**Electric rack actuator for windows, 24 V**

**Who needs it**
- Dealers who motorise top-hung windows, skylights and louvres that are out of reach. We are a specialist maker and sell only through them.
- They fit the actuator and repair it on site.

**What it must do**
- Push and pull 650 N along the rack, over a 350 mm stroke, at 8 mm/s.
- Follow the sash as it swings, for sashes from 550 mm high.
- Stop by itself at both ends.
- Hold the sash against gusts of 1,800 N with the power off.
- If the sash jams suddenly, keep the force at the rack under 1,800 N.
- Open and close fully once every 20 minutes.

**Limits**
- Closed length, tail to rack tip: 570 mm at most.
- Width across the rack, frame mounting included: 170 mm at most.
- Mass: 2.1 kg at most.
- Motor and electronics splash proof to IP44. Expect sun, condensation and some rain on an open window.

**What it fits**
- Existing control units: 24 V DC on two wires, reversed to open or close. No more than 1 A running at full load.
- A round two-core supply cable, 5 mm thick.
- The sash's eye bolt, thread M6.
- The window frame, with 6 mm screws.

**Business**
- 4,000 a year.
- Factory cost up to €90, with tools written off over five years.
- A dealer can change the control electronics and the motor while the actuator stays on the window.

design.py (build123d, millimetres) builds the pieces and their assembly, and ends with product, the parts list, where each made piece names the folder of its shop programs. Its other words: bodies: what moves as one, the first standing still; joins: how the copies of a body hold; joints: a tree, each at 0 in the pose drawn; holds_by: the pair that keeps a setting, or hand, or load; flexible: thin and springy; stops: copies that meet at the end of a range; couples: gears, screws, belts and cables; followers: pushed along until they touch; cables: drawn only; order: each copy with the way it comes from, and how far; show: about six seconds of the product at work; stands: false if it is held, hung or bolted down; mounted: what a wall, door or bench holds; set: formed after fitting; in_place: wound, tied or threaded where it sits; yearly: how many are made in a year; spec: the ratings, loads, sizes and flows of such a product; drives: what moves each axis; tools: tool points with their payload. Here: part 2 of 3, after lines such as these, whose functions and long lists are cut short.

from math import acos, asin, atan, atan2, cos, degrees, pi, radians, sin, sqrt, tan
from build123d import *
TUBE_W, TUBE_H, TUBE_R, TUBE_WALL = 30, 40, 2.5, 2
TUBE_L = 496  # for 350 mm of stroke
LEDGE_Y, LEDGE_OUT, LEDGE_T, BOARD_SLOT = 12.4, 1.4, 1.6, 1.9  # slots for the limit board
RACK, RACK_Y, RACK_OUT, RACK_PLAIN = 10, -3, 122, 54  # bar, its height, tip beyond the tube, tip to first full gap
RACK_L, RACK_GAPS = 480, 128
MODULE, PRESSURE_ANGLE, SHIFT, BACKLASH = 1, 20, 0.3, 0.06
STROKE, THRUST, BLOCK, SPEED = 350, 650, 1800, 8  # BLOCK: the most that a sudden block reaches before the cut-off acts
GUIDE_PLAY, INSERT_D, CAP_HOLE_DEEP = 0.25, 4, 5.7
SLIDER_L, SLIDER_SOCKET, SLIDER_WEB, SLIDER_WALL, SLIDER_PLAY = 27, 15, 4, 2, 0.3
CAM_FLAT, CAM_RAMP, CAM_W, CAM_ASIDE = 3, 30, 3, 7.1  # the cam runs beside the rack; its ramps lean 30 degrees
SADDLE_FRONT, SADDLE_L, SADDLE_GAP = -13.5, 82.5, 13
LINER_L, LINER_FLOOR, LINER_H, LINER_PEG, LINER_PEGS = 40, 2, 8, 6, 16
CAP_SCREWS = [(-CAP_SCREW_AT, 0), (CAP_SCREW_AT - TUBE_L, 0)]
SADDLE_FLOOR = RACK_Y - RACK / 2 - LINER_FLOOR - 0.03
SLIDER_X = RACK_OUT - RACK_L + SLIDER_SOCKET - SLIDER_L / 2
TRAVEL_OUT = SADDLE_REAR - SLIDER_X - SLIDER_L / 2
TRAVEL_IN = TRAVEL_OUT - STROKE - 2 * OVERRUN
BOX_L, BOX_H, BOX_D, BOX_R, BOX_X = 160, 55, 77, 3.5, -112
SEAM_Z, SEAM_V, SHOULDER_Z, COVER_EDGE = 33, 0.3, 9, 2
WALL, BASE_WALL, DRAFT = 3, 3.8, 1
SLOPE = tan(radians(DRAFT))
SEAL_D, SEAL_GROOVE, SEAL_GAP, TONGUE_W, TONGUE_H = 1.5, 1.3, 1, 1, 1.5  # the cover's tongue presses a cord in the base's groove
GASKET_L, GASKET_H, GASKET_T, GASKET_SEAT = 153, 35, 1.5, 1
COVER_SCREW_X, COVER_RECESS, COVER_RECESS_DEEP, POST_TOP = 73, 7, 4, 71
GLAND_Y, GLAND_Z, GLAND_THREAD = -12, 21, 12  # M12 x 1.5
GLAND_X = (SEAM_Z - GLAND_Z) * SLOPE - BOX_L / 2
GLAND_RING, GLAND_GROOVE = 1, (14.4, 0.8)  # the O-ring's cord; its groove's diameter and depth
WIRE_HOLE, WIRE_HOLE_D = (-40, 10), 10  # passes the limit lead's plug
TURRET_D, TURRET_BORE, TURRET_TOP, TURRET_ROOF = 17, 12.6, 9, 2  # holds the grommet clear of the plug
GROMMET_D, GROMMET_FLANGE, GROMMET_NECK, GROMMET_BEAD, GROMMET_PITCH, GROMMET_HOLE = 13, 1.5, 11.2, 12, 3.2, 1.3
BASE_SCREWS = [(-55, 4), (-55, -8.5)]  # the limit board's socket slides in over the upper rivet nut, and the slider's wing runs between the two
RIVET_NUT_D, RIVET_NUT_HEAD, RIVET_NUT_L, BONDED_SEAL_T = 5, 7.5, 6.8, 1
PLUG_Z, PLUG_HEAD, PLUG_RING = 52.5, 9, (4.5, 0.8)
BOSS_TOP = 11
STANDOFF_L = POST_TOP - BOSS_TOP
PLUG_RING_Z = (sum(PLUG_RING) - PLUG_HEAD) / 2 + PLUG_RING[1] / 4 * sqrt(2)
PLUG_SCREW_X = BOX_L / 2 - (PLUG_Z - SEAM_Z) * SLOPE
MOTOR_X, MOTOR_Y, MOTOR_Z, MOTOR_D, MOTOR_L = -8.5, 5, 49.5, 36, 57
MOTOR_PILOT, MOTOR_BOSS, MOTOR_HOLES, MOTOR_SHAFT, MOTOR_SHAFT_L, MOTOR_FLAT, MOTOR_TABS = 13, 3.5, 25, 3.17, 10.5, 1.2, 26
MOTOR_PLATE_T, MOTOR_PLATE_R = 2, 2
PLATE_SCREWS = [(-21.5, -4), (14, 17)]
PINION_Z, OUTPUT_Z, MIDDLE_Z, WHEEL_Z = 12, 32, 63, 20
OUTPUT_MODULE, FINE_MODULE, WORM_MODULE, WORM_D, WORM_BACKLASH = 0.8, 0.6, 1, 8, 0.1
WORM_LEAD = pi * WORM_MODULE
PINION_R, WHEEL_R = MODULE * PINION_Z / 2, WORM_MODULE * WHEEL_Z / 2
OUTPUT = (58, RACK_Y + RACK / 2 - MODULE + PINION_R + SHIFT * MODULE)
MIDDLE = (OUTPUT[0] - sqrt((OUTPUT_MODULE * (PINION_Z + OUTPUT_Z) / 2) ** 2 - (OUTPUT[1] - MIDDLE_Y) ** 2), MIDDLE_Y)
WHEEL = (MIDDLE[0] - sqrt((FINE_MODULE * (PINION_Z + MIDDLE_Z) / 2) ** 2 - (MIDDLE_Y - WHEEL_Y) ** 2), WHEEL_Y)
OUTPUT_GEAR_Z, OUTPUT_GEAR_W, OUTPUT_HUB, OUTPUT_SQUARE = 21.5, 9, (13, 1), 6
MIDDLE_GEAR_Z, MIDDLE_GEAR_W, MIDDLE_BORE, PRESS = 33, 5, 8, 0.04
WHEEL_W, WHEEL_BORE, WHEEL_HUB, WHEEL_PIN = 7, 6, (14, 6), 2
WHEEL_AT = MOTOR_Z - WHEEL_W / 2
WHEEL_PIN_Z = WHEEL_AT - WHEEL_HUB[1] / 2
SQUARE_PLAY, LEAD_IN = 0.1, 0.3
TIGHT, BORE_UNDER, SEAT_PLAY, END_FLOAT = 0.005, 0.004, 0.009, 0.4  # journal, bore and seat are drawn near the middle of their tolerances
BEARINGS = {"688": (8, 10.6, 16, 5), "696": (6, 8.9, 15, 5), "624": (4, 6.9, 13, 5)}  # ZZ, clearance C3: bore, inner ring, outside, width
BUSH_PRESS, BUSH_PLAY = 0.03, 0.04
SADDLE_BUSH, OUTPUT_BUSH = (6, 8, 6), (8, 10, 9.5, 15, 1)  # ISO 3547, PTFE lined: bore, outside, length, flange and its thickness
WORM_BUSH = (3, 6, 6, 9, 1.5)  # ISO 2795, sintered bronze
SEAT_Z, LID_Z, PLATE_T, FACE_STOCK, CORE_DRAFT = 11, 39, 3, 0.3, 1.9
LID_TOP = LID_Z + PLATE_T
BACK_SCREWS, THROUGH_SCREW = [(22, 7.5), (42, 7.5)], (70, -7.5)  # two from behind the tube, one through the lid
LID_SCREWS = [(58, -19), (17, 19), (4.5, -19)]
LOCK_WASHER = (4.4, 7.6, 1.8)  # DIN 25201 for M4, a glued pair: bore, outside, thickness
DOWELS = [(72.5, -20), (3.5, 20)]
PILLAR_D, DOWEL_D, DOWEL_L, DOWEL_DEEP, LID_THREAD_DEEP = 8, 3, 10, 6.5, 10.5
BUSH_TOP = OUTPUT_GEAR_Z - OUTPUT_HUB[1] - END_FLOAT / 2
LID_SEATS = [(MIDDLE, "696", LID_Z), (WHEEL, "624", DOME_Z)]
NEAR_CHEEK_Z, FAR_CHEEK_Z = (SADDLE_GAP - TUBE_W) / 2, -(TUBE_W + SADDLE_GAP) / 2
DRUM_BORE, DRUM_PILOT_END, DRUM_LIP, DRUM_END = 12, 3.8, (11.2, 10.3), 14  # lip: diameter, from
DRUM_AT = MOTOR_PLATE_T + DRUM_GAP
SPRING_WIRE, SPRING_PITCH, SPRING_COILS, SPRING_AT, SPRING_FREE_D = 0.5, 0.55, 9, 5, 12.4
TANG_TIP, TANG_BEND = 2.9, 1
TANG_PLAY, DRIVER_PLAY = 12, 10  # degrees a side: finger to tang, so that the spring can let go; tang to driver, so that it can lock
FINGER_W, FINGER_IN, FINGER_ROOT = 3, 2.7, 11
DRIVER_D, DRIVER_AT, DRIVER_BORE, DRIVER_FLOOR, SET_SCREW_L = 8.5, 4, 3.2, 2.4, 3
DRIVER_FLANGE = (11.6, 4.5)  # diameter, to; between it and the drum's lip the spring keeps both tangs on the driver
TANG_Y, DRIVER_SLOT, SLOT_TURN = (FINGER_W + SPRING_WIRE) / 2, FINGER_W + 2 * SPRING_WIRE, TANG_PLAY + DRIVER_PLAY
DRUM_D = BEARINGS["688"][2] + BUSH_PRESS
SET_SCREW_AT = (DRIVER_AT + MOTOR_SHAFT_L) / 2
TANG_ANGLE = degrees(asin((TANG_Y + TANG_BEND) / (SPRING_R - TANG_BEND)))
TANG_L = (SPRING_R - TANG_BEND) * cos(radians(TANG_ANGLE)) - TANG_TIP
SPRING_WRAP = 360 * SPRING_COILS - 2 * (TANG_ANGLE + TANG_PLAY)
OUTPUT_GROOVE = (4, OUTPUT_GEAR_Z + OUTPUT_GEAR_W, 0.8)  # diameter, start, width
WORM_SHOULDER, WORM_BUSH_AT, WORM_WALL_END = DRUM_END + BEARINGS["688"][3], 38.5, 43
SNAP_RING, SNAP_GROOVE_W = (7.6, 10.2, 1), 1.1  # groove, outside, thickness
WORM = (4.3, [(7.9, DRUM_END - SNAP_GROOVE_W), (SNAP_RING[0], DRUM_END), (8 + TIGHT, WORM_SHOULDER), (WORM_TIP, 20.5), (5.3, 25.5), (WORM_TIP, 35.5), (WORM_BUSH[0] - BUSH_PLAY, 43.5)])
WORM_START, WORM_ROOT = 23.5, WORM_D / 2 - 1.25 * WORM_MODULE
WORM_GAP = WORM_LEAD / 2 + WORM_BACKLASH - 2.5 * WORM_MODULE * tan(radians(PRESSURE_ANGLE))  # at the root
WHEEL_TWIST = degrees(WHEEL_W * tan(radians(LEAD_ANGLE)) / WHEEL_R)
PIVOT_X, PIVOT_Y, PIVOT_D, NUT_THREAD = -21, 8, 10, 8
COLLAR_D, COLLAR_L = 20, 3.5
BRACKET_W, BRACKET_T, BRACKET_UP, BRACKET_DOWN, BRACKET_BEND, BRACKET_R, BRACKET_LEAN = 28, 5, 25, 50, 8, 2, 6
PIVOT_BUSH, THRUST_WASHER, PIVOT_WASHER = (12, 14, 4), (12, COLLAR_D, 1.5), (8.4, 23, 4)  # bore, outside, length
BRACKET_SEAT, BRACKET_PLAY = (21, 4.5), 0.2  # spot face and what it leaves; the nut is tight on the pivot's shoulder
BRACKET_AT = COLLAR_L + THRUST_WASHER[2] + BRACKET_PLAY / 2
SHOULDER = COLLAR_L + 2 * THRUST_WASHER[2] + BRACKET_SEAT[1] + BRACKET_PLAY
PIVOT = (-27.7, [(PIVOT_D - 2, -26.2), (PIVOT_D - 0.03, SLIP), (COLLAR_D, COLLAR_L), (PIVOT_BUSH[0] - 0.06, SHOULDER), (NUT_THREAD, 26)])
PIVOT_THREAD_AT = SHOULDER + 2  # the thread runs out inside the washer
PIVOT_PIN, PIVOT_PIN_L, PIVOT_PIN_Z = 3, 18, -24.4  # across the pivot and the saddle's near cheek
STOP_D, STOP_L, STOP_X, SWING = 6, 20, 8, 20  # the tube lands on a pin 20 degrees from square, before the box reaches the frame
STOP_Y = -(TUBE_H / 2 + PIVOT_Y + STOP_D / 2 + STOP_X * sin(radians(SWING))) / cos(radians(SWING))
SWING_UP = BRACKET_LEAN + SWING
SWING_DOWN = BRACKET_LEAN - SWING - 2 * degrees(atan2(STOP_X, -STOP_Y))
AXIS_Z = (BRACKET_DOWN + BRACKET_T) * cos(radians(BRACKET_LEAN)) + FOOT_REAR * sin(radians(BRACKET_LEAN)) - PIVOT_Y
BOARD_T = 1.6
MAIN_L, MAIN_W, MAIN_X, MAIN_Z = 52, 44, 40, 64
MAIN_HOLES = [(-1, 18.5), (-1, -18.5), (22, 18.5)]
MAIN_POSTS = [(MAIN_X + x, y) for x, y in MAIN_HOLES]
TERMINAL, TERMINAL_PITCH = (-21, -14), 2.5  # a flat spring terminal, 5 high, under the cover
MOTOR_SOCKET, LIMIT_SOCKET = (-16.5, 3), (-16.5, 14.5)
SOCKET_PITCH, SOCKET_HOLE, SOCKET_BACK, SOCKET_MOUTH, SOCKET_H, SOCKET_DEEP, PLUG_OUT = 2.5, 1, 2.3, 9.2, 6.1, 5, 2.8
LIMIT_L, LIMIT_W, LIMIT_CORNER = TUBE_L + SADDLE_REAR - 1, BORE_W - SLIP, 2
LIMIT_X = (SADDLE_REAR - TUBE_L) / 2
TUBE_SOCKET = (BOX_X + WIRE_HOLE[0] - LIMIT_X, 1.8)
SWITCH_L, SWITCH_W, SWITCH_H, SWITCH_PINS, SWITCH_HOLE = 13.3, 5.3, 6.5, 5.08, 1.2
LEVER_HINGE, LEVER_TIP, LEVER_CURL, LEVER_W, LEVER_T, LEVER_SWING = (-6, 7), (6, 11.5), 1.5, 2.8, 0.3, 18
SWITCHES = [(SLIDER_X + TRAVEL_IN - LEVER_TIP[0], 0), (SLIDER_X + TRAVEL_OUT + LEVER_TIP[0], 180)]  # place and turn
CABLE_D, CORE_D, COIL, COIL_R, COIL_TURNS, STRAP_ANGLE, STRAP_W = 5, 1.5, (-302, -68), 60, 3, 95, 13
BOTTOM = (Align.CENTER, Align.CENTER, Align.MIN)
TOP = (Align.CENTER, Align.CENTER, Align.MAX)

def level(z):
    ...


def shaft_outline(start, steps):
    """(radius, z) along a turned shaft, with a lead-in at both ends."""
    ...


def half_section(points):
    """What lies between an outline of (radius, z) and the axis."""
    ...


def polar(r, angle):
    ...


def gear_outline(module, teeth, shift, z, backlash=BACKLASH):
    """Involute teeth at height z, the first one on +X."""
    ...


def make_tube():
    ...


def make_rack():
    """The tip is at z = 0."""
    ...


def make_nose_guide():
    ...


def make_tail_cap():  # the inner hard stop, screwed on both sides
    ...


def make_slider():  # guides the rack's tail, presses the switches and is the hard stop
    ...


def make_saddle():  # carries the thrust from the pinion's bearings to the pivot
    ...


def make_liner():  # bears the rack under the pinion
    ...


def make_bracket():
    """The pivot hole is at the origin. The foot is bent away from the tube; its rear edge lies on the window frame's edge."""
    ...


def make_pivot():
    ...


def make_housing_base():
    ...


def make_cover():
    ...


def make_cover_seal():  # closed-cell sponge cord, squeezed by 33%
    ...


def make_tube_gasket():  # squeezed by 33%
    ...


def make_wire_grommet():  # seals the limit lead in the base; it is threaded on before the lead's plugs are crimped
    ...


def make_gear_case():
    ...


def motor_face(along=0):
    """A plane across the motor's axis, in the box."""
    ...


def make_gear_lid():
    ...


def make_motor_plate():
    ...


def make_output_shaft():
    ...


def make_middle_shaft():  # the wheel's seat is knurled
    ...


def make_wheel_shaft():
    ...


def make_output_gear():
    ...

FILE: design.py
def make_middle_gear():
    with BuildPart() as gear:
        extrude(gear_outline(FINE_MODULE, MIDDLE_Z, -SHIFT, 0), MIDDLE_GEAR_W, dir=(0, 0, 1))
        Hole(MIDDLE_BORE / 2)
        chamfer(gear.edges().filter_by(GeomType.CIRCLE).filter_by(lambda e: e.radius < MIDDLE_BORE), LEAD_IN)
    return gear.part


def make_worm_wheel():
    """Right-handed helical teeth, at the worm's lead angle."""
    with BuildPart() as wheel:
        add(Solid.extrude_linear_with_rotation(gear_outline(WORM_MODULE, WHEEL_Z, 0, 0, backlash=0).face(), (0, 0, 0), (0, 0, WHEEL_W), WHEEL_TWIST))
        Cylinder(WHEEL_HUB[0] / 2, WHEEL_HUB[1], align=TOP)
        Hole(WHEEL_BORE / 2)
        with Locations(Plane.YZ), Locations((0, WHEEL_PIN_Z - WHEEL_AT)):
            Hole(WHEEL_PIN / 2)
    return wheel.part


def make_worm():
    """One right-handed start; z = 0 is the motor's face."""
    deep = 2.25 * WORM_MODULE + 0.2
    mouth = WORM_GAP / 2 + deep * tan(radians(PRESSURE_ANGLE))
    with BuildPart() as groove:
        with BuildLine():
            Helix(WORM_LEAD, WORM_LEAD, WORM_D / 2)
        with BuildSketch(Plane.XZ):
            Polygon((WORM_ROOT, -WORM_GAP / 2), (WORM_ROOT + deep, -mouth), (WORM_ROOT + deep, mouth), (WORM_ROOT, WORM_GAP / 2), align=None)
        sweep(is_frenet=True)
    with BuildPart() as worm:
        revolve(half_section(shaft_outline(*WORM)), Axis.Z)
        for k in range(5):
            with Locations((0, 0, WORM_START + k * WORM_LEAD)):
                add(groove.part, mode=Mode.SUBTRACT)
        with BuildSketch(level(FINGER_ROOT)):  # the finger is what stays of the head
            Circle(WORM_D)
            with Locations((FINGER_IN, 0)):
                Rectangle(FINGER_W, FINGER_W, align=(Align.MIN, Align.CENTER), mode=Mode.SUBTRACT)
        extrude(amount=-FINGER_ROOT, mode=Mode.SUBTRACT)
    return worm.part


def make_brake_driver():
    """Three slots make its window; either wall presses a tang's straight flat against the worm's finger."""
    with BuildPart() as driver:
        revolve(half_section(shaft_outline(DRIVER_AT, [DRIVER_FLANGE, (DRIVER_D, MOTOR_SHAFT_L)])), Axis.Z)
        Hole(DRIVER_BORE / 2)
        with PolarLocations(DRIVER_FLOOR, 3, -SLOT_TURN, 2 * SLOT_TURN, endpoint=True):
            Box(DRIVER_D, DRIVER_SLOT, MOTOR_SHAFT_L, align=(Align.MIN, Align.CENTER, Align.MIN), mode=Mode.SUBTRACT)
        with BuildSketch(Plane.YZ), Locations((0, SET_SCREW_AT)):
            Circle(1.5)
        extrude(amount=-DRIVER_D, mode=Mode.SUBTRACT)
    return driver.part


def make_brake_drum():
    """Its bore pilots the motor. It is pressed in until its end holds the worm's bearing against the lid's shoulder."""
    pilot, bore, lip, lip_from = MOTOR_PILOT / 2, DRUM_BORE / 2, DRUM_LIP[0] / 2, DRUM_LIP[1]
    with BuildPart() as drum:
        revolve(half_section(shaft_outline(DRUM_AT, [(DRUM_D, DRUM_END)])), Axis.Z)
        revolve(half_section([(pilot + LEAD_IN, DRUM_AT), (pilot, DRUM_AT + LEAD_IN), (pilot, DRUM_PILOT_END), (bore, DRUM_PILOT_END + LEAD_IN),
                              (bore, lip_from), (lip, lip_from), (lip, DRUM_END - LEAD_IN), (lip + LEAD_IN, DRUM_END)]), Axis.Z, mode=Mode.SUBTRACT)
    return drum.part


def make_brake_spring():
    length = SPRING_WRAP / 360 * SPRING_PITCH
    with BuildPart() as spring:
        for side, z in ((1, 0), (-1, length)):
            with BuildLine():
                tang = Line(*[Vector(x, side * TANG_Y, z).rotate(Axis.Z, side * TANG_PLAY) for x in (TANG_TIP, TANG_TIP + TANG_L)])
                JernArc(tang @ 1, tang % 1, TANG_BEND, side * (75 + TANG_ANGLE))
            with BuildSketch(Plane(tang @ 0, z_dir=tang % 0)):
                Circle(SPRING_WIRE / 2)
            sweep()
        with BuildSketch(level(-SPRING_PITCH / 2)):
            Circle(DRUM_BORE / 2)
            Circle(DRUM_BORE / 2 - SPRING_WIRE, mode=Mode.SUBTRACT)
        extrude(amount=length + SPRING_PITCH)
    return spring.part


# Boards


def make_main_board():
    with BuildPart() as board:
        with BuildSketch():
            Rectangle(MAIN_L, MAIN_W)
            with Locations(*MAIN_HOLES):
                Circle(1.6, mode=Mode.SUBTRACT)
            for at, ways in ((MOTOR_SOCKET, 3), (LIMIT_SOCKET, 2)):
                with Locations(at), GridLocations(0, SOCKET_PITCH, 1, ways):
                    Circle(SOCKET_HOLE / 2, mode=Mode.SUBTRACT)
        extrude(amount=BOARD_T)
    return board.part


def make_limit_board():
    with BuildPart() as board:
        with BuildSketch() as outline:
            Rectangle(LIMIT_L, LIMIT_W)
            chamfer(outline.vertices(), LIMIT_CORNER)
            with Locations(*[(x - LIMIT_X, -CAM_ASIDE) for x, _ in SWITCHES]), GridLocations(SWITCH_PINS, 0, 3, 1):
                Circle(SWITCH_HOLE / 2, mode=Mode.SUBTRACT)
            with Locations(TUBE_SOCKET), GridLocations(SOCKET_PITCH, 0, 2, 1):
                Circle(SOCKET_HOLE / 2, mode=Mode.SUBTRACT)
        extrude(amount=BOARD_T)
    return board.part


# Bought parts


def make_motor():
    with BuildPart() as motor:
        Cylinder(MOTOR_D / 2, MOTOR_L, align=TOP)
        fillet(motor.edges().filter_by(GeomType.CIRCLE), 1.5)
        Cylinder(MOTOR_PILOT / 2 - 0.02, MOTOR_BOSS, align=BOTTOM)
        with Locations((0, 0, -MOTOR_L)):
            Cylinder(MOTOR_PILOT / 2, MOTOR_BOSS, align=TOP)
            with GridLocations(MOTOR_TABS, 0, 2, 1):
                Box(0.5, 2.8, 6, align=TOP)
        Hole(MOTOR_SHAFT / 2 + 0.03, MOTOR_L)
        with GridLocations(MOTOR_HOLES, 0, 2, 1):
            Hole(1.5, 5)
    return motor.part


def make_motor_shaft():
    with BuildPart() as shaft:
        revolve(half_section(shaft_outline(1 - MOTOR_L, [(MOTOR_SHAFT, MOTOR_SHAFT_L)])), Axis.Z)
        with Locations((-MOTOR_FLAT, 0, DRIVER_AT)):
            Box(2, 4, MOTOR_SHAFT_L, align=(Align.MAX, Align.CENTER, Align.MIN), mode=Mode.SUBTRACT)
    return shaft.part


def make_switch():
    with BuildPart() as switch:
        Box(SWITCH_L, SWITCH_W, SWITCH_H, align=BOTTOM)
        with GridLocations(SWITCH_PINS, 0, 3, 1):
            Cylinder(SWITCH_HOLE / 2 - 0.1, 2.8, align=TOP)
    return switch.part


def make_plunger():
    r = LEVER_CURL - LEVER_T / 2
    centre = Vector(LEVER_TIP[0], LEVER_TIP[1] - LEVER_CURL)
    reach = centre - Vector(LEVER_HINGE)
    lean = degrees(atan2(reach.Y, reach.X) + asin(r / reach.length))
    with BuildPart() as lever:
        with BuildSketch(Plane.XZ):
            with BuildLine():
                curl = CenterArc(centre, r, -10, 100 + lean)
                Line(curl @ 1, LEVER_HINGE)
            trace(line_width=LEVER_T)
            with Locations(LEVER_HINGE):
                Circle(LEVER_HINGE[1] - SWITCH_H - 0.03)
        extrude(amount=LEVER_W / 2, both=True)
    return lever.part


def plug_section(ways, y, grip=0):
    """A plug's body with its key, across the way in."""
    with BuildSketch(Plane.XZ.offset(-y), mode=Mode.PRIVATE) as section:
        with Locations((0, SOCKET_H / 2)):
            Rectangle(ways * SOCKET_PITCH + 0.8 + grip, SOCKET_H - 2 + grip)
            Rectangle(SOCKET_PITCH, SOCKET_H / 2 - 0.4, align=(Align.CENTER, Align.MIN))
    return section.sketch


def make_socket(ways):
    """Side entry, from +Y; the pins stand on the X axis."""
    with BuildPart() as socket:
        with Locations((0, -SOCKET_BACK)):
            Box(ways * SOCKET_PITCH + 2.4, SOCKET_BACK + SOCKET_MOUTH, SOCKET_H, align=(Align.CENTER, Align.MIN, Align.MIN))
        extrude(plug_section(ways, SOCKET_MOUTH), SOCKET_DEEP, mode=Mode.SUBTRACT)
        with GridLocations(SOCKET_PITCH, 0, ways, 1):
            Cylinder(SOCKET_HOLE / 2 - 0.1, 2.7, align=TOP)
    return socket.part


def make_lead_plug(ways):
    with BuildPart() as plug:
        extrude(plug_section(ways, SOCKET_MOUTH + PLUG_OUT, PRESS), PLUG_OUT + SOCKET_DEEP)
        with Locations((0, SOCKET_MOUTH + PLUG_OUT, SOCKET_H / 2)):  # ears to pull it by
            Box(ways * SOCKET_PITCH + 2.3, 0.8, SOCKET_H - 2, align=(Align.CENTER, Align.MAX, Align.CENTER))
    return plug.part


def make_bush(bore, outside, length, flange=0, flange_t=0):
    """From its flange's face down; it is BUSH_PRESS larger than its seat."""
    r = (outside + BUSH_PRESS) / 2
    with BuildPart() as bush:
        revolve(half_section([(r - LEAD_IN, -length), (r, LEAD_IN - length), (r, 0)]), Axis.Z)
        if flange:
            Cylinder(flange / 2, flange_t, align=TOP)
        Hole(bore / 2)
    return bush.part


def make_spring_pin(d, length):
    with BuildPart() as pin:
        revolve(half_section(shaft_outline(-length / 2, [(d, length / 2)])), Axis.Z)
        Hole(0.3 * d)
    return pin.part


def make_ring(bore, outside, wide, edge=0):
    with BuildPart() as ring:
        Cylinder(outside / 2, wide, align=BOTTOM)
        if edge:
            chamfer(ring.edges().filter_by(GeomType.CIRCLE), edge)
        Hole(bore / 2)
    return ring.part


def make_inner_ring(size):
    bore, shoulder, _, wide = BEARINGS[size]
    return make_ring(bore - BORE_UNDER, shoulder, wide)


def make_outer_ring(size):
    _, shoulder, outside, wide = BEARINGS[size]
    return make_ring(shoulder + 0.5, outside, wide, 0.3)


def make_cap_screw(d, length, head, key):
    with BuildPart() as screw:
        revolve(half_section(shaft_outline(-length, [(d, 0), (head, d)])), Axis.Z)
        with BuildSketch(level(d)):
            RegularPolygon(key / 2, 6, major_radius=False)
        extrude(amount=-0.55 * d, mode=Mode.SUBTRACT)
    return screw.part


def make_pan_screw(d, length, head, high):
    with BuildPart() as screw:
        revolve(half_section([(0.38 * d, -length), (d / 2, 0.12 * d - length), (d / 2, 0), (head / 2, 0), (head / 2, high)]), Axis.Z)
        fillet(screw.edges().filter_by(GeomType.CIRCLE).sort_by(Axis.Z)[-1], 0.55 * high)
        with BuildSketch(level(high)):
            Rectangle(0.5 * head, 0.25 * d)
            Rectangle(0.25 * d, 0.5 * head)
        extrude(amount=-0.6 * high, mode=Mode.SUBTRACT)
    return screw.part


def make_countersunk_screw(d, length, head, key):
    with BuildPart() as screw:
        revolve(half_section([(0.4 * d, -length), (d / 2, 0.1 * d - length), (d / 2, (d - head) / 2), (head / 2, 0)]), Axis.Z)
        with BuildSketch():
            RegularPolygon(key / 2, 6, major_radius=False)
        extrude(amount=-0.44 * d, mode=Mode.SUBTRACT)
    return screw.part


def make_o_ring(bore, cord):
    with BuildPart() as ring:
        Torus((bore + cord) / 2, cord / 2)
    return ring.part


def make_plug_screw():
    """A groove in the head's cone holds the O-ring, which stands out by a quarter of its cord."""
    cord = PLUG_RING[1]
    with BuildPart() as screw:
        add(make_countersunk_screw(4, 10, PLUG_HEAD, 2.5))
        with BuildSketch(Plane.XZ), Locations((sum(PLUG_RING) / 2, PLUG_RING_Z)):
            Rectangle(1.25 * cord, cord, rotation=45)
        revolve(axis=Axis.Z, mode=Mode.SUBTRACT)
    return screw.part


def make_rivet_nut():
    """As set: the sleeve is folded behind the tube's wall."""
    r, fold = RIVET_NUT_D / 2, -TUBE_WALL - 1
    with BuildPart() as nut:
        revolve(half_section([(r, -RIVET_NUT_L), (r, fold), (r + 0.8, fold), (r + 0.8, -TUBE_WALL), (r, -TUBE_WALL), (r, 0), (RIVET_NUT_HEAD / 2, 0), (RIVET_NUT_HEAD / 2, GASKET_SEAT)]), Axis.Z)
        with Locations((0, 0, GASKET_SEAT)):
            CounterBoreHole(1.5, r - 0.5, GASKET_SEAT - fold)
    return nut.part


def make_set_screw():
    with BuildPart() as screw:
        revolve(half_section(shaft_outline(-SET_SCREW_L, [(3, 0)])), Axis.Z)
        with BuildSketch():
            RegularPolygon(0.75, 6, major_radius=False)
        extrude(amount=-1.5, mode=Mode.SUBTRACT)
    return screw.part


def make_nut(d, flats, high, collar=0):
    with BuildPart() as nut:
        with BuildSketch():
            RegularPolygon(flats / 2, 6, major_radius=False)
        extrude(amount=high)
        edge = 0.06 * flats
        revolve(half_section([(flats / 2 - 0.05, 0), (0.6 * flats, edge), (0.6 * flats, high - edge), (flats / 2 - 0.05, high)]), Axis.Z, mode=Mode.INTERSECT)
        if collar:
            with Locations((0, 0, high)):
                Cone(0.47 * flats, 0.4 * flats, collar, align=BOTTOM)
        Hole(d / 2)
    return nut.part


def make_clip(groove, outside, thick, gap):
    with BuildPart() as clip:
        with BuildSketch():
            Circle(outside / 2)
            Circle(groove / 2, mode=Mode.SUBTRACT)
            Rectangle(outside, gap, align=(Align.MIN, Align.CENTER), mode=Mode.SUBTRACT)
        extrude(amount=thick)
    return clip.part


def make_dowel(d, length):
    with BuildPart() as dowel:
        Cylinder(d / 2, length, align=BOTTOM)
        chamfer(dowel.edges().filter_by(GeomType.CIRCLE), d / 10)
    return dowel.part


def make_insert(length):
    with BuildPart() as insert:
        Cylinder(INSERT_D / 2, length, align=TOP)
        Hole(1.5)
    return insert.part


def make_standoff():
    with BuildPart() as standoff:
        with BuildSketch():
            RegularPolygon(2.5, 6, major_radius=False, rotation=30)
        extrude(amount=STANDOFF_L)
        Cylinder(1.5, 6, align=TOP)
        with Locations((0, 0, STANDOFF_L)):
            Hole(1.5, 8)
    return standoff.part


def make_gland():
    with BuildPart() as gland:
        revolve(half_section([(GLAND_THREAD / 2, -8), (GLAND_THREAD / 2, 5.5), (8.35, 5.5), (8.35, 16), (7.95, 17), (6, 22)]), Axis.Z)
        with BuildSketch():
            RegularPolygon(7.5, 6, major_radius=False)
        extrude(amount=3.5)
        Hole(CABLE_D / 2)
    return gland.part


def make_strap():
    with BuildPart() as strap:
        with BuildSketch(Plane.XZ):
            RectangleRounded(2 * CABLE_D + 1.5, COIL_TURNS * CABLE_D + 3, 3.5)
            RectangleRounded(2 * CABLE_D - 0.5, COIL_TURNS * CABLE_D + 1, 2.5, mode=Mode.SUBTRACT)
        extrude(amount=STRAP_W / 2, both=True)
    return strap.part


# Places

IN_BOX = Pos(BOX_X, 0, AXIS_Z) * Rot(90, 0, 0)
IN_TUBE = Location(Plane((0, TUBE_W / 2, AXIS_Z), x_dir=(0, 1, 0), z_dir=(1, 0, 0)))
ON_MOTOR = IN_BOX * Location(motor_face())
ON_GLAND = IN_BOX * Pos(GLAND_X, GLAND_Y, GLAND_Z) * Rot(0, -90 - DRAFT, 0)
ON_PLUG = IN_BOX * Pos(PLUG_SCREW_X, 0, PLUG_Z) * Rot(0, 90, 0)
ON_PIVOT = Pos(PIVOT_X, TUBE_W, AXIS_Z + PIVOT_Y) * Rot(-90, 0, 0)
ON_BRACKET = ON_PIVOT * Pos(0, 0, BRACKET_AT) * Rot(0, 0, 180 - BRACKET_LEAN)
ON_MAIN_BOARD = IN_BOX * Pos(MAIN_X, 0, MAIN_Z)
ON_LIMIT_BOARD = Pos(LIMIT_X, TUBE_W / 2, AXIS_Z + LEDGE_Y + LEDGE_T + BOARD_T) * Rot(180, 0, 0)
ON_SWITCHES = [ON_LIMIT_BOARD * Pos(x - LIMIT_X, -CAM_ASIDE, BOARD_T) * Rot(0, 0, turn) for x, turn in SWITCHES]


def in_box(at, z, turn=0):
    return IN_BOX * Pos(*at, z) * Rot(0, 0, turn)


def box_point(x, y, z):
    return [BOX_X + x, -z, AXIS_Z + y]


def meshed(turn, teeth, at, pinion_at):
    """The turn of a pinion that meshes with a wheel."""
    line = degrees(atan2(pinion_at[1] - at[1], pinion_at[0] - at[0]))
    return (line + 180 + 180 / PINION_Z - (turn - line) * teeth / PINION_Z) % (360 / PINION_Z)


OUTPUT_TURN = (degrees((RACK_OUT - RACK_PLAIN - BOX_X - OUTPUT[0]) / PINION_R) - 90) % (360 / PINION_Z)
MIDDLE_TURN = meshed(OUTPUT_TURN, OUTPUT_Z, OUTPUT, MIDDLE)
WHEEL_TURN = meshed(MIDDLE_TURN, MIDDLE_Z, MIDDLE, WHEEL)
WORM_TURN = (180 + (MOTOR_X + WORM_START - WHEEL[0] + WHEEL_R * radians(WHEEL_TURN + WHEEL_TWIST / 2 - 90)) / WORM_LEAD * 360) % 360
ON_WORM = ON_MOTOR * Rot(0, 0, WORM_TURN)
DRIVER_TURN = WORM_TURN + SLOT_TURN
ON_DRIVER = ON_MOTOR * Rot(0, 0, DRIVER_TURN)
COIL_Z = COIL_TURNS * CABLE_D / 2 + 1.5

if __name__ == "__main__":
    middle_inner, middle_outer, wheel_inner, wheel_outer = (make(size) for size in ("696", "624") for make in (make_inner_ring, make_outer_ring))
    middle_bearings, wheel_bearings = ([in_box(at, SEAT_Z), in_box(at, z)] for at, _, z in LID_SEATS)
    limit_sockets = [ON_LIMIT_BOARD * Pos(*TUBE_SOCKET, BOARD_T), ON_MAIN_BOARD * Pos(*LIMIT_SOCKET, BOARD_T) * Rot(0, 0, 90)]
    motor_socket = ON_MAIN_BOARD * Pos(*MOTOR_SOCKET, BOARD_T) * Rot(0, 0, 90)
    socket, lead_plug = make_socket(2), make_lead_plug(2)
    switch, plunger, dowel, thrust_washer = make_switch(), make_plunger(), make_dowel(DOWEL_D, DOWEL_L), make_ring(*THRUST_WASHER)
    case_screw, lid_screw = make_cap_screw(4, 14, 7, 3), make_cap_screw(4, 12, 7, 3)
    lock_washer = make_ring(*LOCK_WASHER)
    pan_screw, short_screw = make_pan_screw(3, 8, 5.6, 2.4), make_pan_screw(3, 6, 5.6, 2.4)
    base_screw, rivet_nut = make_pan_screw(3, 10, 5.6, 2.4), make_rivet_nut()
    small_seal, case_seal = make_ring(3.1, 6.4, BONDED_SEAL_T), make_ring(4.1, 7, BONDED_SEAL_T)
    cap_screw, cap_insert = make_countersunk_screw(3, 6, 6.7, 2), make_insert(4)
    cap_seats = [*[in_box((x - BOX_X, y), 0) for x, y in CAP_SCREWS], in_box((CAP_SCREWS[-1][0] - BOX_X, 0), -TUBE_W) * Rot(180, 0, 0)]
    base_seats = [in_box(at, WALL) for at in BASE_SCREWS]
    cover_seats = [in_box((side * COVER_SCREW_X, 0), BOX_D - COVER_RECESS_DEEP) for side in (-1, 1)]
    assembly = Compound(children=[
        ON_BRACKET * make_bracket(),  # Bracket-1
        ON_BRACKET * Pos(0, 0, (BRACKET_SEAT[1] + PIVOT_BUSH[2]) / 2) * make_bush(*PIVOT_BUSH),  # Pivot bush-1
        ON_BRACKET * Pos(STOP_X, STOP_Y, BRACKET_T - STOP_L) * make_dowel(STOP_D, STOP_L),  # Stop pin-1
        ON_PIVOT * make_pivot(),  # Pivot-1
        ON_PIVOT * Pos(SADDLE_FRONT - PIVOT_X - PIVOT_PIN_L / 2, 0, PIVOT_PIN_Z) * Rot(0, 90, 0) * make_spring_pin(PIVOT_PIN, PIVOT_PIN_L),  # Pivot pin-1
        *[ON_PIVOT * Pos(0, 0, z) * thrust_washer for z in (COLLAR_L, SHOULDER - THRUST_WASHER[2])],  # Thrust washer
        ON_PIVOT * Pos(0, 0, SHOULDER) * make_ring(*PIVOT_WASHER),  # Pivot washer-1
        ON_PIVOT * Pos(0, 0, SHOULDER + PIVOT_WASHER[2]) * Rot(0, 0, 30) * make_nut(NUT_THREAD, 13, 6.8, 2.4),  # Pivot nut-1
        IN_TUBE * make_tube(),  # Tube-1
        IN_TUBE * make_nose_guide(),  # Nose guide-1
        IN_TUBE * Pos(0, 0, -TUBE_L) * Rot(0, 180, 0) * make_tail_cap(),  # Tail cap-1
        *[seat * cap_screw for seat in cap_seats],  # Cap screw
        *[seat * Pos(0, 0, -TUBE_WALL) * cap_insert for seat in cap_seats],  # Cap insert
        *[in_box(at, 0) * rivet_nut for at in BASE_SCREWS],  # Rivet nut
        IN_TUBE * Pos(0, 0, SADDLE_FRONT) * make_saddle(),  # Saddle-1
        Pos(BOX_X + OUTPUT[0], TUBE_W / 2, AXIS_Z + SADDLE_FLOOR + LINER_FLOOR) * make_liner(),  # Liner-1
        IN_TUBE * Pos(0, RACK_Y, RACK_OUT) * make_rack(),  # Rack-1
        IN_TUBE * Pos(0, 0, SLIDER_X) * make_slider(),  # Slider-1
        IN_TUBE * Pos(0, RACK_Y, RACK_OUT - RACK_L - SLIDER_WEB) * Rot(180, 0, 0) * make_cap_screw(5, 12, 8.5, 4),  # Slider screw-1
        ON_LIMIT_BOARD * make_limit_board(),  # Limit board-1
        *[place * switch for place in ON_SWITCHES],  # Limit switch
        *[place * plunger for place in ON_SWITCHES],  # Switch plunger
        *[place * socket for place in limit_sockets],  # Limit socket
        *[place * lead_plug for place in limit_sockets],  # Limit plug
        in_box((0, 0), GASKET_SEAT - GASKET_T) * make_tube_gasket(),  # Tube gasket-1
        IN_BOX * make_housing_base(),  # Housing base-1
        *[seat * small_seal for seat in base_seats + cover_seats],  # Screw seal
        *[seat * Pos(0, 0, BONDED_SEAL_T) * base_screw for seat in base_seats],  # Base screw
        in_box(WIRE_HOLE, TURRET_TOP) * make_wire_grommet(),  # Wire grommet-1
        IN_BOX * make_gear_case(),  # Gear case-1
        *[in_box(at, NEAR_CHEEK_Z) * Rot(180, 0, 0) * case_screw for at in BACK_SCREWS],  # Case screw
        in_box(THROUGH_SCREW, LID_TOP) * case_seal,  # Case screw seal-1
        in_box(THROUGH_SCREW, LID_TOP + BONDED_SEAL_T) * make_cap_screw(4, 50, 7, 3),  # Through screw-1
        *[in_box(at, LID_Z - DOWEL_DEEP) * dowel for at in DOWELS],  # Dowel
        IN_BOX * make_gear_lid(),  # Gear lid-1
        *[in_box(at, LID_TOP) * lock_washer for at in LID_SCREWS],  # Lid lock washer
        *[in_box(at, LID_TOP + LOCK_WASHER[2]) * lid_screw for at in LID_SCREWS],  # Lid screw
        in_box(OUTPUT, 0, OUTPUT_TURN) * make_output_shaft(),  # Output shaft-1
        in_box(OUTPUT, OUTPUT_GEAR_Z, OUTPUT_TURN) * make_output_gear(),  # Output gear-1
        in_box(OUTPUT, OUTPUT_GROOVE[1] + 0.05) * make_clip(4, 9, 0.7, 3.4),  # Output clip-1
        in_box(OUTPUT, FAR_CHEEK_Z - SADDLE_BUSH[2]) * Rot(180, 0, 0) * make_bush(*SADDLE_BUSH),  # Saddle bush-1
        in_box(OUTPUT, BUSH_TOP) * make_bush(*OUTPUT_BUSH),  # Output bush-1
        in_box(MIDDLE, 0, MIDDLE_TURN) * make_middle_shaft(),  # Middle shaft-1
        in_box(MIDDLE, MIDDLE_GEAR_Z, MIDDLE_TURN) * make_middle_gear(),  # Middle gear-1
        *[place * middle_inner for place in middle_bearings],  # Shaft bearing inner
        *[place * middle_outer for place in middle_bearings],  # Shaft bearing outer
        in_box(WHEEL, 0, WHEEL_TURN) * make_wheel_shaft(),  # Wheel shaft-1
        in_box(WHEEL, WHEEL_AT, WHEEL_TURN) * make_worm_wheel(),  # Worm wheel-1
        in_box(WHEEL, WHEEL_PIN_Z, WHEEL_TURN) * Rot(0, 90, 0) * make_spring_pin(WHEEL_PIN, WHEEL_HUB[0]),  # Wheel pin-1
        *[place * wheel_inner for place in wheel_bearings],  # Wheel bearing inner
        *[place * wheel_outer for place in wheel_bearings],  # Wheel bearing outer
        ON_MOTOR * make_motor(),  # Motor-1
        ON_DRIVER * make_motor_shaft(),  # Motor shaft-1
        ON_MOTOR * make_motor_plate(),  # Motor plate-1
        *[ON_MOTOR * Pos(side * MOTOR_HOLES / 2, 0, MOTOR_PLATE_T) * short_screw for side in (-1, 1)],  # Motor screw
        *[ON_MOTOR * Pos(*at) * Rot(180, 0, 0) * short_screw for at in PLATE_SCREWS],  # Plate screw
        ON_DRIVER * make_brake_driver(),  # Brake driver-1
        ON_DRIVER * Pos(-MOTOR_FLAT - SET_SCREW_L, 0, SET_SCREW_AT) * Rot(0, -90, 0) * make_set_screw(),  # Set screw-1
        ON_WORM * Pos(0, 0, SPRING_AT) * Rot(0, 0, TANG_PLAY) * make_brake_spring(),  # Brake spring-1
        ON_MOTOR * make_brake_drum(),  # Brake drum-1
        ON_WORM * make_worm(),  # Worm-1
        ON_WORM * Pos(0, 0, DRUM_END - SNAP_RING[2]) * make_clip(*SNAP_RING, 2),  # Worm clip-1
        ON_MOTOR * Pos(0, 0, DRUM_END) * make_inner_ring("688"),  # Worm bearing inner-1
        ON_MOTOR * Pos(0, 0, DRUM_END) * make_outer_ring("688"),  # Worm bearing outer-1
        ON_MOTOR * Pos(0, 0, WORM_BUSH_AT - WORM_BUSH[4]) * Rot(180, 0, 0) * make_bush(*WORM_BUSH),  # Worm bush-1
        ON_MAIN_BOARD * make_main_board(),  # Main board-1
        motor_socket * make_socket(3),  # Motor socket-1
        motor_socket * make_lead_plug(3),  # Motor plug-1
        *[in_box(at, MAIN_Z + BOARD_T) * pan_screw for at in MAIN_POSTS],  # Board screw
        ON_GLAND * make_gland(),  # Cable gland-1
        ON_GLAND * Pos(0, 0, -GLAND_GROOVE[1] / 2) * make_o_ring(GLAND_THREAD, GLAND_RING),  # Gland O-ring-1
        ON_GLAND * Pos(0, 0, -BASE_WALL) * Rot(180, 0, 0) * make_nut(GLAND_THREAD, 15, 2.8),  # Gland nut-1
        in_box((-COVER_SCREW_X, 0), BOSS_TOP) * make_insert(6),  # Insert-1
        in_box((-COVER_SCREW_X, 0), BOSS_TOP) * make_standoff(),  # Standoff-1
        in_box((0, 0), SEAM_Z - TONGUE_H - SEAL_GAP + SEAL_D / 2) * make_cover_seal(),  # Cover seal-1
        IN_BOX * make_cover(),  # Cover-1
        *[seat * Pos(0, 0, BONDED_SEAL_T) * pan_screw for seat in cover_seats],  # Cover screw
        ON_PLUG * make_plug_screw(),  # Plug screw-1
        ON_PLUG * Pos(0, 0, PLUG_RING_Z) * make_o_ring(*PLUG_RING),  # Plug O-ring-1
        Pos(*COIL, COIL_Z) * Rot(0, 0, STRAP_ANGLE) * Pos(COIL_R, 0, 0) * make_strap(),  # Cable strap-1
    ])

# Cables

FORE, AFT, FRONT, BACK, UP, DOWN = [1, 0, 0], [-1, 0, 0], [0, -1, 0], [0, 1, 0], [0, 0, 1], [0, 0, -1]


def supply_cable():
    """From the gland to the coil, whose turns lie on each other."""
    way = [["actuator", box_point(GLAND_X + 9, GLAND_Y, GLAND_Z), AFT], ["actuator", box_point(GLAND_X - 24, GLAND_Y, GLAND_Z - 24 * SLOPE), AFT]]
    for k in range(8 * COIL_TURNS):
        angle, turns = radians(STRAP_ANGLE + 45 * k), k / 8
        x, y = polar(COIL_R + 1.8 * cos(pi * turns), angle)
        z = CABLE_D / 2 + 0.84 * CABLE_D * (COIL_TURNS - turns)
        way.append(["actuator", [COIL[0] + x, COIL[1] + y, z], [-sin(angle), cos(angle), 0]])
    return {"d": CABLE_D, "finish": "black rubber", "through": way}


def core(colour, way):
    return {"d": CORE_D, "finish": f"{colour} plastic", "through": [["actuator", box_point(*at), heading] for at, heading in way]}


def to_main_board(lane, z, y, end):
    """Along the motor, under the cover, to a pole at the main board's edge."""
    pole = MAIN_Z + BOARD_T + SOCKET_H / 2
    return [((MOTOR_X - 15, lane, z), FORE), ((MOTOR_X + 7, lane, z), FORE), ((end - 2, y, pole), FORE), ((end, y, pole), FORE)]


def supply_core(colour, side):
    lane = side * 0.9 - 20
    return core(colour, [((GLAND_X + 9, GLAND_Y + side * 0.9, GLAND_Z), FORE), ((GLAND_X + 17, lane, 42), FRONT),
                         *to_main_board(lane, 68, TERMINAL[1] + side * TERMINAL_PITCH / 2, MAIN_X + TERMINAL[0])])


def limit_core(colour, side):
    """Long enough to be plugged in while the base is held off the tube; after half a twist it runs round the motor."""
    x, y, twisted = WIRE_HOLE[0] + side * GROMMET_PITCH / 2, WIRE_HOLE[1], WIRE_HOLE[0] - side * GROMMET_PITCH / 2
    plug = (WIRE_HOLE[0] + side * SOCKET_PITCH / 2, LEDGE_Y + LEDGE_T - SOCKET_H / 2, TUBE_SOCKET[1] + SOCKET_MOUTH + PLUG_OUT - TUBE_W / 2)
    return core(colour, [(plug, FRONT), ((x, y, 5), FRONT), ((x, y, 13), FRONT), ((WIRE_HOLE[0], -4, 24 + side * CORE_D), DOWN), ((twisted, -16, MOTOR_Z), FRONT), ((twisted, 0, 72), UP),
                         *to_main_board(LIMIT_SOCKET[1] + side, 72, LIMIT_SOCKET[1] + side * SOCKET_PITCH / 2, MAIN_X + LIMIT_SOCKET[0] - SOCKET_MOUTH - PLUG_OUT)])


def motor_core(colour, side):
    x, y, pole = MOTOR_X - MOTOR_L - 4, MOTOR_Y + side * MOTOR_TABS / 2, MOTOR_SOCKET[1] + side * SOCKET_PITCH
    return core(colour, [((x, y, MOTOR_Z + 1.4), FRONT), ((x, y, 62), FRONT), ((x + 8, y, 69), FORE),
                         *to_main_board(pole, 69, pole, MAIN_X + MOTOR_SOCKET[0] - SOCKET_MOUTH - PLUG_OUT)])


def past_gear(at, gear):
    """A shaft's way out: up off its seat, aside until its bearing clears that gear, and out."""
    away = (Vector(at) - Vector(gear)).normalized() * 4
    return [[0, -5.2, 0], [away.X, 0, away.Y], [0, -50, 0]]


def bearing(name, k):
    return [f"{name} bearing outer-{k}", f"{name} bearing inner-{k}"]


def put(names, way=FRONT, travel=80, **more):
    return {"put": [names] if isinstance(names, str) else names, "from": way, "travel": travel, **more}


def copies(name, count):
    return [f"{name}-{k + 1}" for k in range(count)]


def made(folder, material, finish, **more):
    return {"folder": folder, "material": material, "finish": finish, **more}


def thread(male, d, pitch, start, end):
    return {"male": male, "d": d, "pitch": pitch, "from": start, "to": end}


MOTOR = "brushed DC motor 555, ball bearings, 24 V 29 W, 55 mNm at 3100 rpm on 10% duty"
SWITCH = "sealed subminiature microswitch SPDT, leaf lever with a curled tip, 30 V 3 A"
WRAPPED = {"material": "bronze", "finish": "nickel"}
CONNECTOR = {"material": "PA6", "finish": "white plastic", "grams": 0.3}
SHELL_GREY, CAP_GREY = "#d6d6d2 plastic", "#b9babb plastic"

product = {
    "name": "Rack window actuator",
    "yearly": 4000,
    "pieces": {
        "Bracket": made("bracket", "structural steel S355", "zinc steel"),
        "Pivot": made("pivot", "alloy steel 42CrMo4", "zinc steel", threads=[thread(True, NUT_THREAD, 1.25, [0, 0, PIVOT_THREAD_AT], [0, 0, PIVOT[1][-1][1]])]),
        "Tube": made("tube", "aluminium 6063-T6", "brushed aluminium"),
        "Nose guide": made("nose_guide", "acetal (POM)", CAP_GREY),  # both caps are of a UV-stabilised grade
        "Tail cap": made("tail_cap", "acetal (POM)", CAP_GREY),
        "Saddle": made("saddle", "aluminium 6061-T6", "aluminium"),
        "Liner": made("liner", "acetal (POM)", "white plastic"),
        "Rack": made("rack", "alloy steel 42CrMo4", "zinc steel"),  # quenched and tempered
        "Slider": made("slider", "acetal (POM)", "white plastic"),
        "Limit board": made("limit_board", "FR4", "green plastic"),
        "Main board": made("main_board", "FR4", "green plastic"),
        "Tube gasket": made("tube_gasket", "foam", "black rubber"),  # closed-cell EPDM foam
        "Wire grommet": made("wire_grommet", "rubber EPDM", "black rubber"),
        "Housing base": made("housing_base", "ASA", SHELL_GREY),
        "Cover": made("cover", "ASA", SHELL_GREY),
        "Gear case": made("gear_case", "aluminium A380", "aluminium"),
        "Gear lid": made("gear_lid", "aluminium A380", "aluminium"),
        "Output shaft": made("output_shaft", "alloy steel 42CrMo4", "steel"),
        "Middle shaft": made("middle_shaft", "alloy steel 42CrMo4", "steel"),
        "Wheel shaft": made("wheel_shaft", "alloy steel 42CrMo4", "steel"),
        "Output gear": made("output_gear", "alloy steel 42CrMo4", "steel"),
        "Middle gear": made("middle_gear", "alloy steel 42CrMo4", "steel"),
        "Worm wheel": made("worm_wheel", "acetal (POM)", "white plastic"),
        "Worm": made("worm", "alloy steel 42CrMo4", "steel"),
        "Brake driver": made("brake_driver", "alloy steel 42CrMo4", "steel"),
        "Brake spring": made("brake_spring", "spring steel", "steel", flexible=True),
        "Brake drum": made("brake_drum", "bearing steel 100Cr6", "steel"),
        "Motor plate": made("motor_plate", "steel DC01", "zinc steel"),
        "Motor": {"bought": MOTOR, "material": "steel", "finish": "zinc steel", "grams": 216, "threads": [thread(False, 3, 0.5, [x, 0, 0], [x, 0, -5]) for x in (-MOTOR_HOLES / 2, MOTOR_HOLES / 2)]},
        "Motor shaft": {"bought": MOTOR, "material": "steel", "finish": "steel", "grams": 4},
        "Limit switch": {"bought": SWITCH, "material": "PBT", "finish": "black plastic", "grams": 0.5},
        "Switch plunger": {"bought": SWITCH, "material": "stainless spring steel 301", "finish": "stainless steel", "grams": 0.1},
        "Limit socket": {"bought": "JST XH header S2B-XH-A, 3 A", **CONNECTOR},
        "Limit plug": {"bought": "JST XH housing XHP-2 with crimp contacts, 3 A", **CONNECTOR},
        "Motor socket": {"bought": "JST XH header S3B-XH-A, 3 A", **CONNECTOR},
        "Motor plug": {"bought": "JST XH housing XHP-3 with crimp contacts, 3 A", **CONNECTOR},
        **{f"{name} bearing {ring}": {"bought": f"BEARING {size}"} for name, size in (("Shaft", 696), ("Wheel", 624), ("Worm", 688)) for ring in ("inner", "outer")},
        "Saddle bush": {"bought": "wrapped bush ISO 3547 6 x 8 x 6, PTFE lined", "grams": 1, **WRAPPED},
        "Output bush": {"bought": "wrapped flanged bush ISO 3547 8 x 10 x 9.5, PTFE lined", "grams": 3, **WRAPPED},
        "Pivot bush": {"bought": "wrapped bush ISO 3547 12 x 14 x 4, PTFE lined", "grams": 1.3, **WRAPPED},
        "Thrust washer": {"bought": "thrust washer 12 x 20 x 1.5, PTFE lined", "grams": 2.5, **WRAPPED},
        "Worm bush": {"bought": "flanged bush ISO 2795 3 x 6 x 6, sintered bronze, oiled", "material": "sintered bronze", "finish": "bronze", "grams": 1.2},
        "Worm clip": {"bought": "snap ring SW 8 for shafts", "material": "spring steel", "finish": "blackened steel", "grams": 0.3, "flexible": True},
        "Wheel pin": {"bought": "spring pin ISO 8752 2 x 14", "material": "spring steel", "finish": "blackened steel", "grams": 0.2},
        "Pivot pin": {"bought": "spring pin ISO 8752 3 x 18", "material": "stainless spring steel 301", "finish": "stainless steel", "grams": 0.6},
        "Stop pin": {"bought": "ISO2338 6x20", "material": "stainless steel 304", "finish": "stainless steel"},
        "Pivot washer": {"bought": "thick washer DIN 6340 8.4 x 23 x 4", "material": "steel", "finish": "zinc steel", "grams": 11},
        "Pivot nut": {"bought": "ISO7040 M8"},
        "Cap screw": {"bought": "ISO10642 M3x6", "finish": "blackened steel"},
        "Cap insert": {"bought": "INSERT M3x4"},
        "Slider screw": {"bought": "ISO4762 M5x12"},
        "Rivet nut": {"bought": "blind rivet nut M3, flat head, knurled", "material": "stainless steel 304", "finish": "stainless steel", "grams": 1, "set": True, "threads": [thread(False, 3, 0.5, [0, 0, -TUBE_WALL - 1], [0, 0, -RIVET_NUT_L])]},
        "Base screw": {"bought": "ISO7045 M3x10"},
        "Screw seal": {"bought": "bonded seal 3.1 x 6.4 x 1, NBR lip", "material": "stainless steel 304", "finish": "stainless steel", "grams": 0.15},
        "Case screw seal": {"bought": "bonded seal 4.1 x 7 x 1, NBR lip", "material": "stainless steel 304", "finish": "stainless steel", "grams": 0.15},
        "Case screw": {"bought": "ISO4762 M4x14", "finish": "zinc steel"},
        "Through screw": {"bought": "ISO4762 M4x50", "finish": "zinc steel"},
        "Lid screw": {"bought": "ISO4762 M4x12"},
        "Lid lock washer": {"bought": "wedge lock washer DIN 25201 4.4 x 7.6 x 1.8", "material": "steel", "finish": "zinc steel", "grams": 0.4},
        "Dowel": {"bought": "ISO2338 3x10"},
        "Output clip": {"bought": "DIN6799 4"},
        "Motor screw": {"bought": "ISO7045 M3x6"},
        "Plate screw": {"bought": "ISO7045 M3x6"},
        "Set screw": {"bought": "ISO4026 M3x3"},
        "Board screw": {"bought": "ISO7045 M3x8"},
        "Cable gland": {"bought": "GLAND M12"},
        "Gland O-ring": {"bought": "ORING 12x1"},
        "Gland nut": {"bought": "gland lock nut M12 x 1.5", "material": "brass", "finish": "nickel", "grams": 2, "threads": [thread(False, GLAND_THREAD, 1.5, [0, 0, 0], [0, 0, 2.8])]},
        "Insert": {"bought": "INSERT M3x6"},
        "Standoff": {"bought": "hexagon standoff M3 x 60, 5 across flats, male and female", "material": "brass", "finish": "nickel", "grams": 11, "threads": [thread(True, 3, 0.5, [0, 0, 0], [0, 0, -6]), thread(False, 3, 0.5, [0, 0, STANDOFF_L], [0, 0, STANDOFF_L - 8])]},
        "Cover seal": {"bought": "silicone sponge cord 1.5 mm, joined to a ring", "material": "foam", "finish": "black rubber", "grams": 0.3},
        "Cover screw": {"bought": "ISO7045 M3x8"},
        "Plug screw": {"bought": "countersunk sealing screw M4 x 10, grooved for an O-ring", "material": "stainless steel 304", "finish": "stainless steel", "grams": 1.2, "threads": [thread(True, 4, 0.7, [0, 0, -2.5], [0, 0, -10])]},
        "Plug O-ring": {"bought": "ORING 4.5x0.8"},
        "Cable strap": {"bought": "hook and loop cable strap 13 mm", "material": "fabric", "finish": "black plastic", "grams": 1},
    },
    "bodies": {
        "bracket": ["Bracket-1", "Pivot bush-1", "Stop pin-1"],
        "actuator": ["Tube-1", "Pivot-1", "Pivot pin-1", *copies("Thrust washer", 2), "Pivot washer-1", "Pivot nut-1", "Nose guide-1", "Tail cap-1", *copies("Cap screw", 3),
                     *copies("Cap insert", 3), "Saddle-1", "Saddle bush-1", "Liner-1", "Limit board-1", *copies("Limit switch", 2), *copies("Limit socket", 2), *copies("Limit plug", 2),
                     "Tube gasket-1", "Housing base-1", *copies("Base screw", 2), "Gear case-1", "Output bush-1", *copies("Case screw", 2), "Through screw-1", "Case screw seal-1",
                     *copies("Dowel", 2), "Gear lid-1", *copies("Lid lock washer", 3), *copies("Lid screw", 3), *copies("Shaft bearing outer", 2), *copies("Wheel bearing outer", 2), "Worm bearing outer-1",
                     "Worm bush-1", "Brake drum-1", "Motor-1", "Motor plate-1", *copies("Motor screw", 2), *copies("Plate screw", 2), "Main board-1", "Motor socket-1", "Motor plug-1",
                     *copies("Board screw", 3), "Cable gland-1", "Gland nut-1", "Insert-1", "Wire grommet-1", "Standoff-1", "Cover seal-1", "Cover-1", *copies("Cover screw", 2),
                     "Plug screw-1", "Plug O-ring-1", "Gland O-ring-1", *copies("Rivet nut", 2), *copies("Screw seal", 4), "Cable strap-1"],
        "rack": ["Rack-1", "Slider-1", "Slider screw-1"],
        "output shaft": ["Output shaft-1", "Output gear-1", "Output clip-1"],
        "middle shaft": ["Middle shaft-1", "Middle gear-1", *copies("Shaft bearing inner", 2)],
        "wheel shaft": ["Wheel shaft-1", "Worm wheel-1", "Wheel pin-1", *copies("Wheel bearing inner", 2)],
        "rotor": ["Worm-1", "Worm clip-1", "Worm bearing inner-1", "Brake spring-1", "Brake driver-1", "Set screw-1", "Motor shaft-1"],
        "inner plunger": ["Switch plunger-1"],
        "outer plunger": ["Switch plunger-2"],
    },
    # The set screw and the screws of slider, caps, base, case, lid, motor and board go in with thread locker
    "joins": [
        ["Middle gear-1", "Middle shaft-1", "press"],
        ["Wire grommet-1", "Housing base-1", "press"],
        ["Brake drum-1", "Gear lid-1", "press"],
        ["Stop pin-1", "Bracket-1", "press"],
        *[[f"{bush} bush-1", seat, "press"] for bush, seat in (("Pivot", "Bracket-1"), ("Saddle", "Saddle-1"), ("Output", "Gear case-1"), ("Worm", "Gear lid-1"))],
        ["Pivot pin-1", "Pivot-1", "press"],
        ["Wheel pin-1", "Wheel shaft-1", "press"],
        *[[nut, "Tube-1", "crimp"] for nut in copies("Rivet nut", 2)],
        # The knurled inserts are melted in
        *[[insert, piece, "press"] for insert, piece in zip(["Insert-1", *copies("Cap insert", 3)], ["Housing base-1", "Nose guide-1", "Tail cap-1", "Tail cap-1"])],
        *[[dowel, "Gear case-1", "press"] for dowel in copies("Dowel", 2)],
        *[[part, "Limit board-1", "solder"] for part in (*copies("Limit switch", 2), "Limit socket-1")],
        *[[part, "Main board-1", "solder"] for part in ("Limit socket-2", "Motor socket-1")],
        *[[f"{lead} plug-{k}", f"{lead} socket-{k}", "press"] for lead, k in (("Limit", 1), ("Limit", 2), ("Motor", 1))],
        *[[ring, shaft, "press"] for name, count, shaft in (("Shaft", 2, "Middle shaft-1"), ("Wheel", 2, "Wheel shaft-1"), ("Worm", 1, "Worm-1")) for ring in copies(f"{name} bearing inner", count)],
    ],
    "joints": [
        {"name": "swing", "type": "hinge", "on": "bracket", "moves": "actuator", "at": [PIVOT_X, TUBE_W + BRACKET_AT + BRACKET_T / 2, AXIS_Z + PIVOT_Y], "axis": FRONT, "range": [SWING_DOWN, SWING_UP], "holds_by": "load"},  # the window carries the rack's tip and sets this angle; without one the tail sinks to its stop
        {"name": "stroke", "type": "slide", "on": "actuator", "moves": "rack", "at": [0, TUBE_W / 2, AXIS_Z + RACK_Y], "axis": FORE, "range": [TRAVEL_IN, TRAVEL_OUT]},
        {"name": "output", "type": "hinge", "on": "actuator", "moves": "output shaft", "at": box_point(*OUTPUT, SEAT_Z), "axis": FRONT},
        {"name": "middle", "type": "hinge", "on": "actuator", "moves": "middle shaft", "at": box_point(*MIDDLE, SEAT_Z), "axis": FRONT},
        {"name": "wheel", "type": "hinge", "on": "actuator", "moves": "wheel shaft", "at": box_point(*WHEEL, SEAT_Z), "axis": FRONT},
        {"name": "motor", "type": "hinge", "on": "actuator", "moves": "rotor", "at": box_point(MOTOR_X, MOTOR_Y, MOTOR_Z), "axis": FORE},
        *[{"name": f"{end} limit", "type": "hinge", "on": "actuator", "moves": f"{end} plunger", "at": [*(place * Pos(LEVER_HINGE[0], 0, LEVER_HINGE[1])).position], "axis": axis, "range": [0, LEVER_SWING]}
          for end, place, axis in zip(("inner", "outer"), ON_SWITCHES, (FRONT, BACK))],
    ],
    "stops": [
        {"joint": "stroke", "at": TRAVEL_IN, "between": ["Slider-1", "Tail cap-1"]},
        {"joint": "stroke", "at": TRAVEL_OUT, "between": ["Slider-1", "Saddle-1"]},
        {"joint": "swing", "at": SWING_DOWN, "between": ["Tube-1", "Stop pin-1"]},
        {"joint": "swing", "at": SWING_UP, "between": ["Tube-1", "Stop pin-1"]},
    ],
    # Power runs from the motor to the rack; the train is listed from the rack back
    "couples": [
        {"follows": "output", "drive": "stroke", "ratio": degrees(1 / PINION_R), "between": ["Output shaft-1", "Rack-1"]},
        {"follows": "middle", "drive": "output", "ratio": -OUTPUT_Z / PINION_Z, "between": ["Middle shaft-1", "Output gear-1"]},
        {"follows": "wheel", "drive": "middle", "ratio": -MIDDLE_Z / PINION_Z, "between": ["Wheel shaft-1", "Middle gear-1"]},
        {"follows": "motor", "drive": "wheel", "ratio": WHEEL_Z, "between": ["Worm-1", "Worm wheel-1"]},
    ],
    "followers": [
        {"joint": "inner limit", "between": ["Switch plunger-1", "Slider-1"], "toward": -1},
        {"joint": "outer limit", "between": ["Switch plunger-2", "Slider-1"], "toward": -1},
    ],
    # The gearbox holds 8 g of NLGI 1 lithium grease on a PAO oil, which suits acetal; the rack's teeth get the same.
    # Efficiency: worm (7.1 degrees) 0.70, 0.59 and 0.49 at friction 0.05, 0.08 and 0.12; spur stages 0.92; bushes, rack and guides 0.84.
    # With the brake's 4 mNm of drag, 650 N ask 30 to 41 mNm of the motor, and its 55 mNm give 1280 to 890 N. 3550 rpm give 8 mm/s.
    # The worm doesn't lock itself. At friction 0.05 a load of 1800 N turns it back with 19 mNm, and the wrap spring holds 53.
    # Driven, the spring slips in grease on the hard, ground drum with 0.1 N a mm of wire, and makes 1.5 W of heat.
    # The main board cuts off at 55 mNm, 47 ms late: a sudden block on a stiff sash (1000 N/mm) ends at 1530 to 1730 N.
    # There is no winding by hand: without power, the sash is freed by drawing the pin of its eye bolt.
    "drives": [{"joint": "stroke", "by": ["Motor-1", "Motor shaft-1"], "rated": THRUST, "peak": BLOCK, "speed": SPEED, "brake": True}],
    "tools": [{"on": "Rack-1", "at": [RACK_OUT, TUBE_W / 2, AXIS_Z + RACK_Y], "payload_kg": 66}],  # 650 N along the rack only; the window's hinges carry the sash
    # One rail: 24 V DC (SELV, so no earth) from the window's control unit, reversed to open or close; 0.8 A at 650 N, 3 A stalled.
    #   Supply cable, 2 x 0.5 mm2: gland to terminal J1 of the main board (fuse, suppressors, overload cut-off at 1.2 A, chokes).
    #   Motor lead, 2 x 0.34 mm2: the motor's tabs to the keyed three-way socket J2. Plus on brown, and so on red, turns the shaft
    #     counter-clockwise as seen from its end, and runs the rack out.
    #   Limit lead, 2 x 0.34 mm2: keyed two-way socket J3 through the grommet to the limit board's socket, in the tube's window;
    #     white joins the pins 1, grey the pins 2.
    #   Limit switches: soldered to the limit board, normally closed, in series with the motor, each bridged by a diode.
    #   The brake is mechanical and needs no output. There is no encoder, fan or stop button.
    "cables": [
        supply_cable(), supply_core("brown", -1), supply_core("blue", 1),
        limit_core("white", 1), limit_core("grey", -1),
        motor_core("red", 1), motor_core("black", -1),
    ],
    "order": [
        {"group": "saddle", "steps": [{"put": ["Saddle-1"]}, put("Saddle bush-1", BACK, 20), put("Liner-1", UP, 40)]},
        {"group": "rack", "steps": [{"put": ["Rack-1"]}, put("Slider-1", AFT, 30), put("Slider screw-1", AFT, 30), put("@saddle", FORE, 230)]},
        {"group": "limits", "steps": [{"put": ["Limit board-1"]}, put("Limit socket-1", DOWN, 20), *[put([f"Limit switch-{k}", f"Switch plunger-{k}"], DOWN, 20) for k in (1, 2)]]},
        {"group": "nose", "steps": [{"put": ["Nose guide-1"]}, put("Cap insert-1", FRONT, 20)]},
        {"group": "tail", "steps": [{"put": ["Tail cap-1"]}, put("Cap insert-2", FRONT, 20), put("Cap insert-3", BACK, 20)]},
        {"group": "base", "steps": [{"put": ["Housing base-1"]}, put("Insert-1"), put("Wire grommet-1"), put("Cover seal-1"), put("Gland O-ring-1", AFT, 20), put("Cable gland-1", AFT, 20),
                                    {"put": ["Gland nut-1"], "path": [[8, 0, 0], [0, -40, 0]]}]},
        {"group": "middle", "steps": [{"put": ["Middle shaft-1"]}, put("Middle gear-1", FRONT, 20), put(bearing("Shaft", 1), BACK, 20), put(bearing("Shaft", 2), FRONT, 20)]},
        {"group": "wheel", "steps": [{"put": ["Wheel shaft-1"]}, put("Worm wheel-1", FRONT, 30), put("Wheel pin-1", [cos(radians(WHEEL_TURN)), 0, sin(radians(WHEEL_TURN))], 30),
                                     put(bearing("Wheel", 1), BACK, 20), put(bearing("Wheel", 2), FRONT, 20)]},
        {"group": "worm", "steps": [{"put": ["Worm-1"]}, put(bearing("Worm", 1), AFT, 20), put("Worm clip-1", AFT, 20)]},
        {"group": "brake", "steps": [{"put": ["Brake drum-1"]}, put("Brake spring-1", AFT, 20)]},
        {"group": "motor", "steps": [{"put": ["Motor-1", "Motor shaft-1"]}, put("Motor plate-1", FORE, 20), put(copies("Motor screw", 2), FORE, 20), put("Brake driver-1", FORE, 20),
                                     put("Set screw-1", [0, sin(radians(DRIVER_TURN)), -cos(radians(DRIVER_TURN))], 40)]},
        {"group": "lid", "steps": [{"put": ["Gear lid-1"]}, put("Worm bush-1", AFT, 50)]},
        {"group": "board", "steps": [{"put": ["Main board-1"]}, put(["Limit socket-2", "Motor socket-1"], FRONT, 20)]},
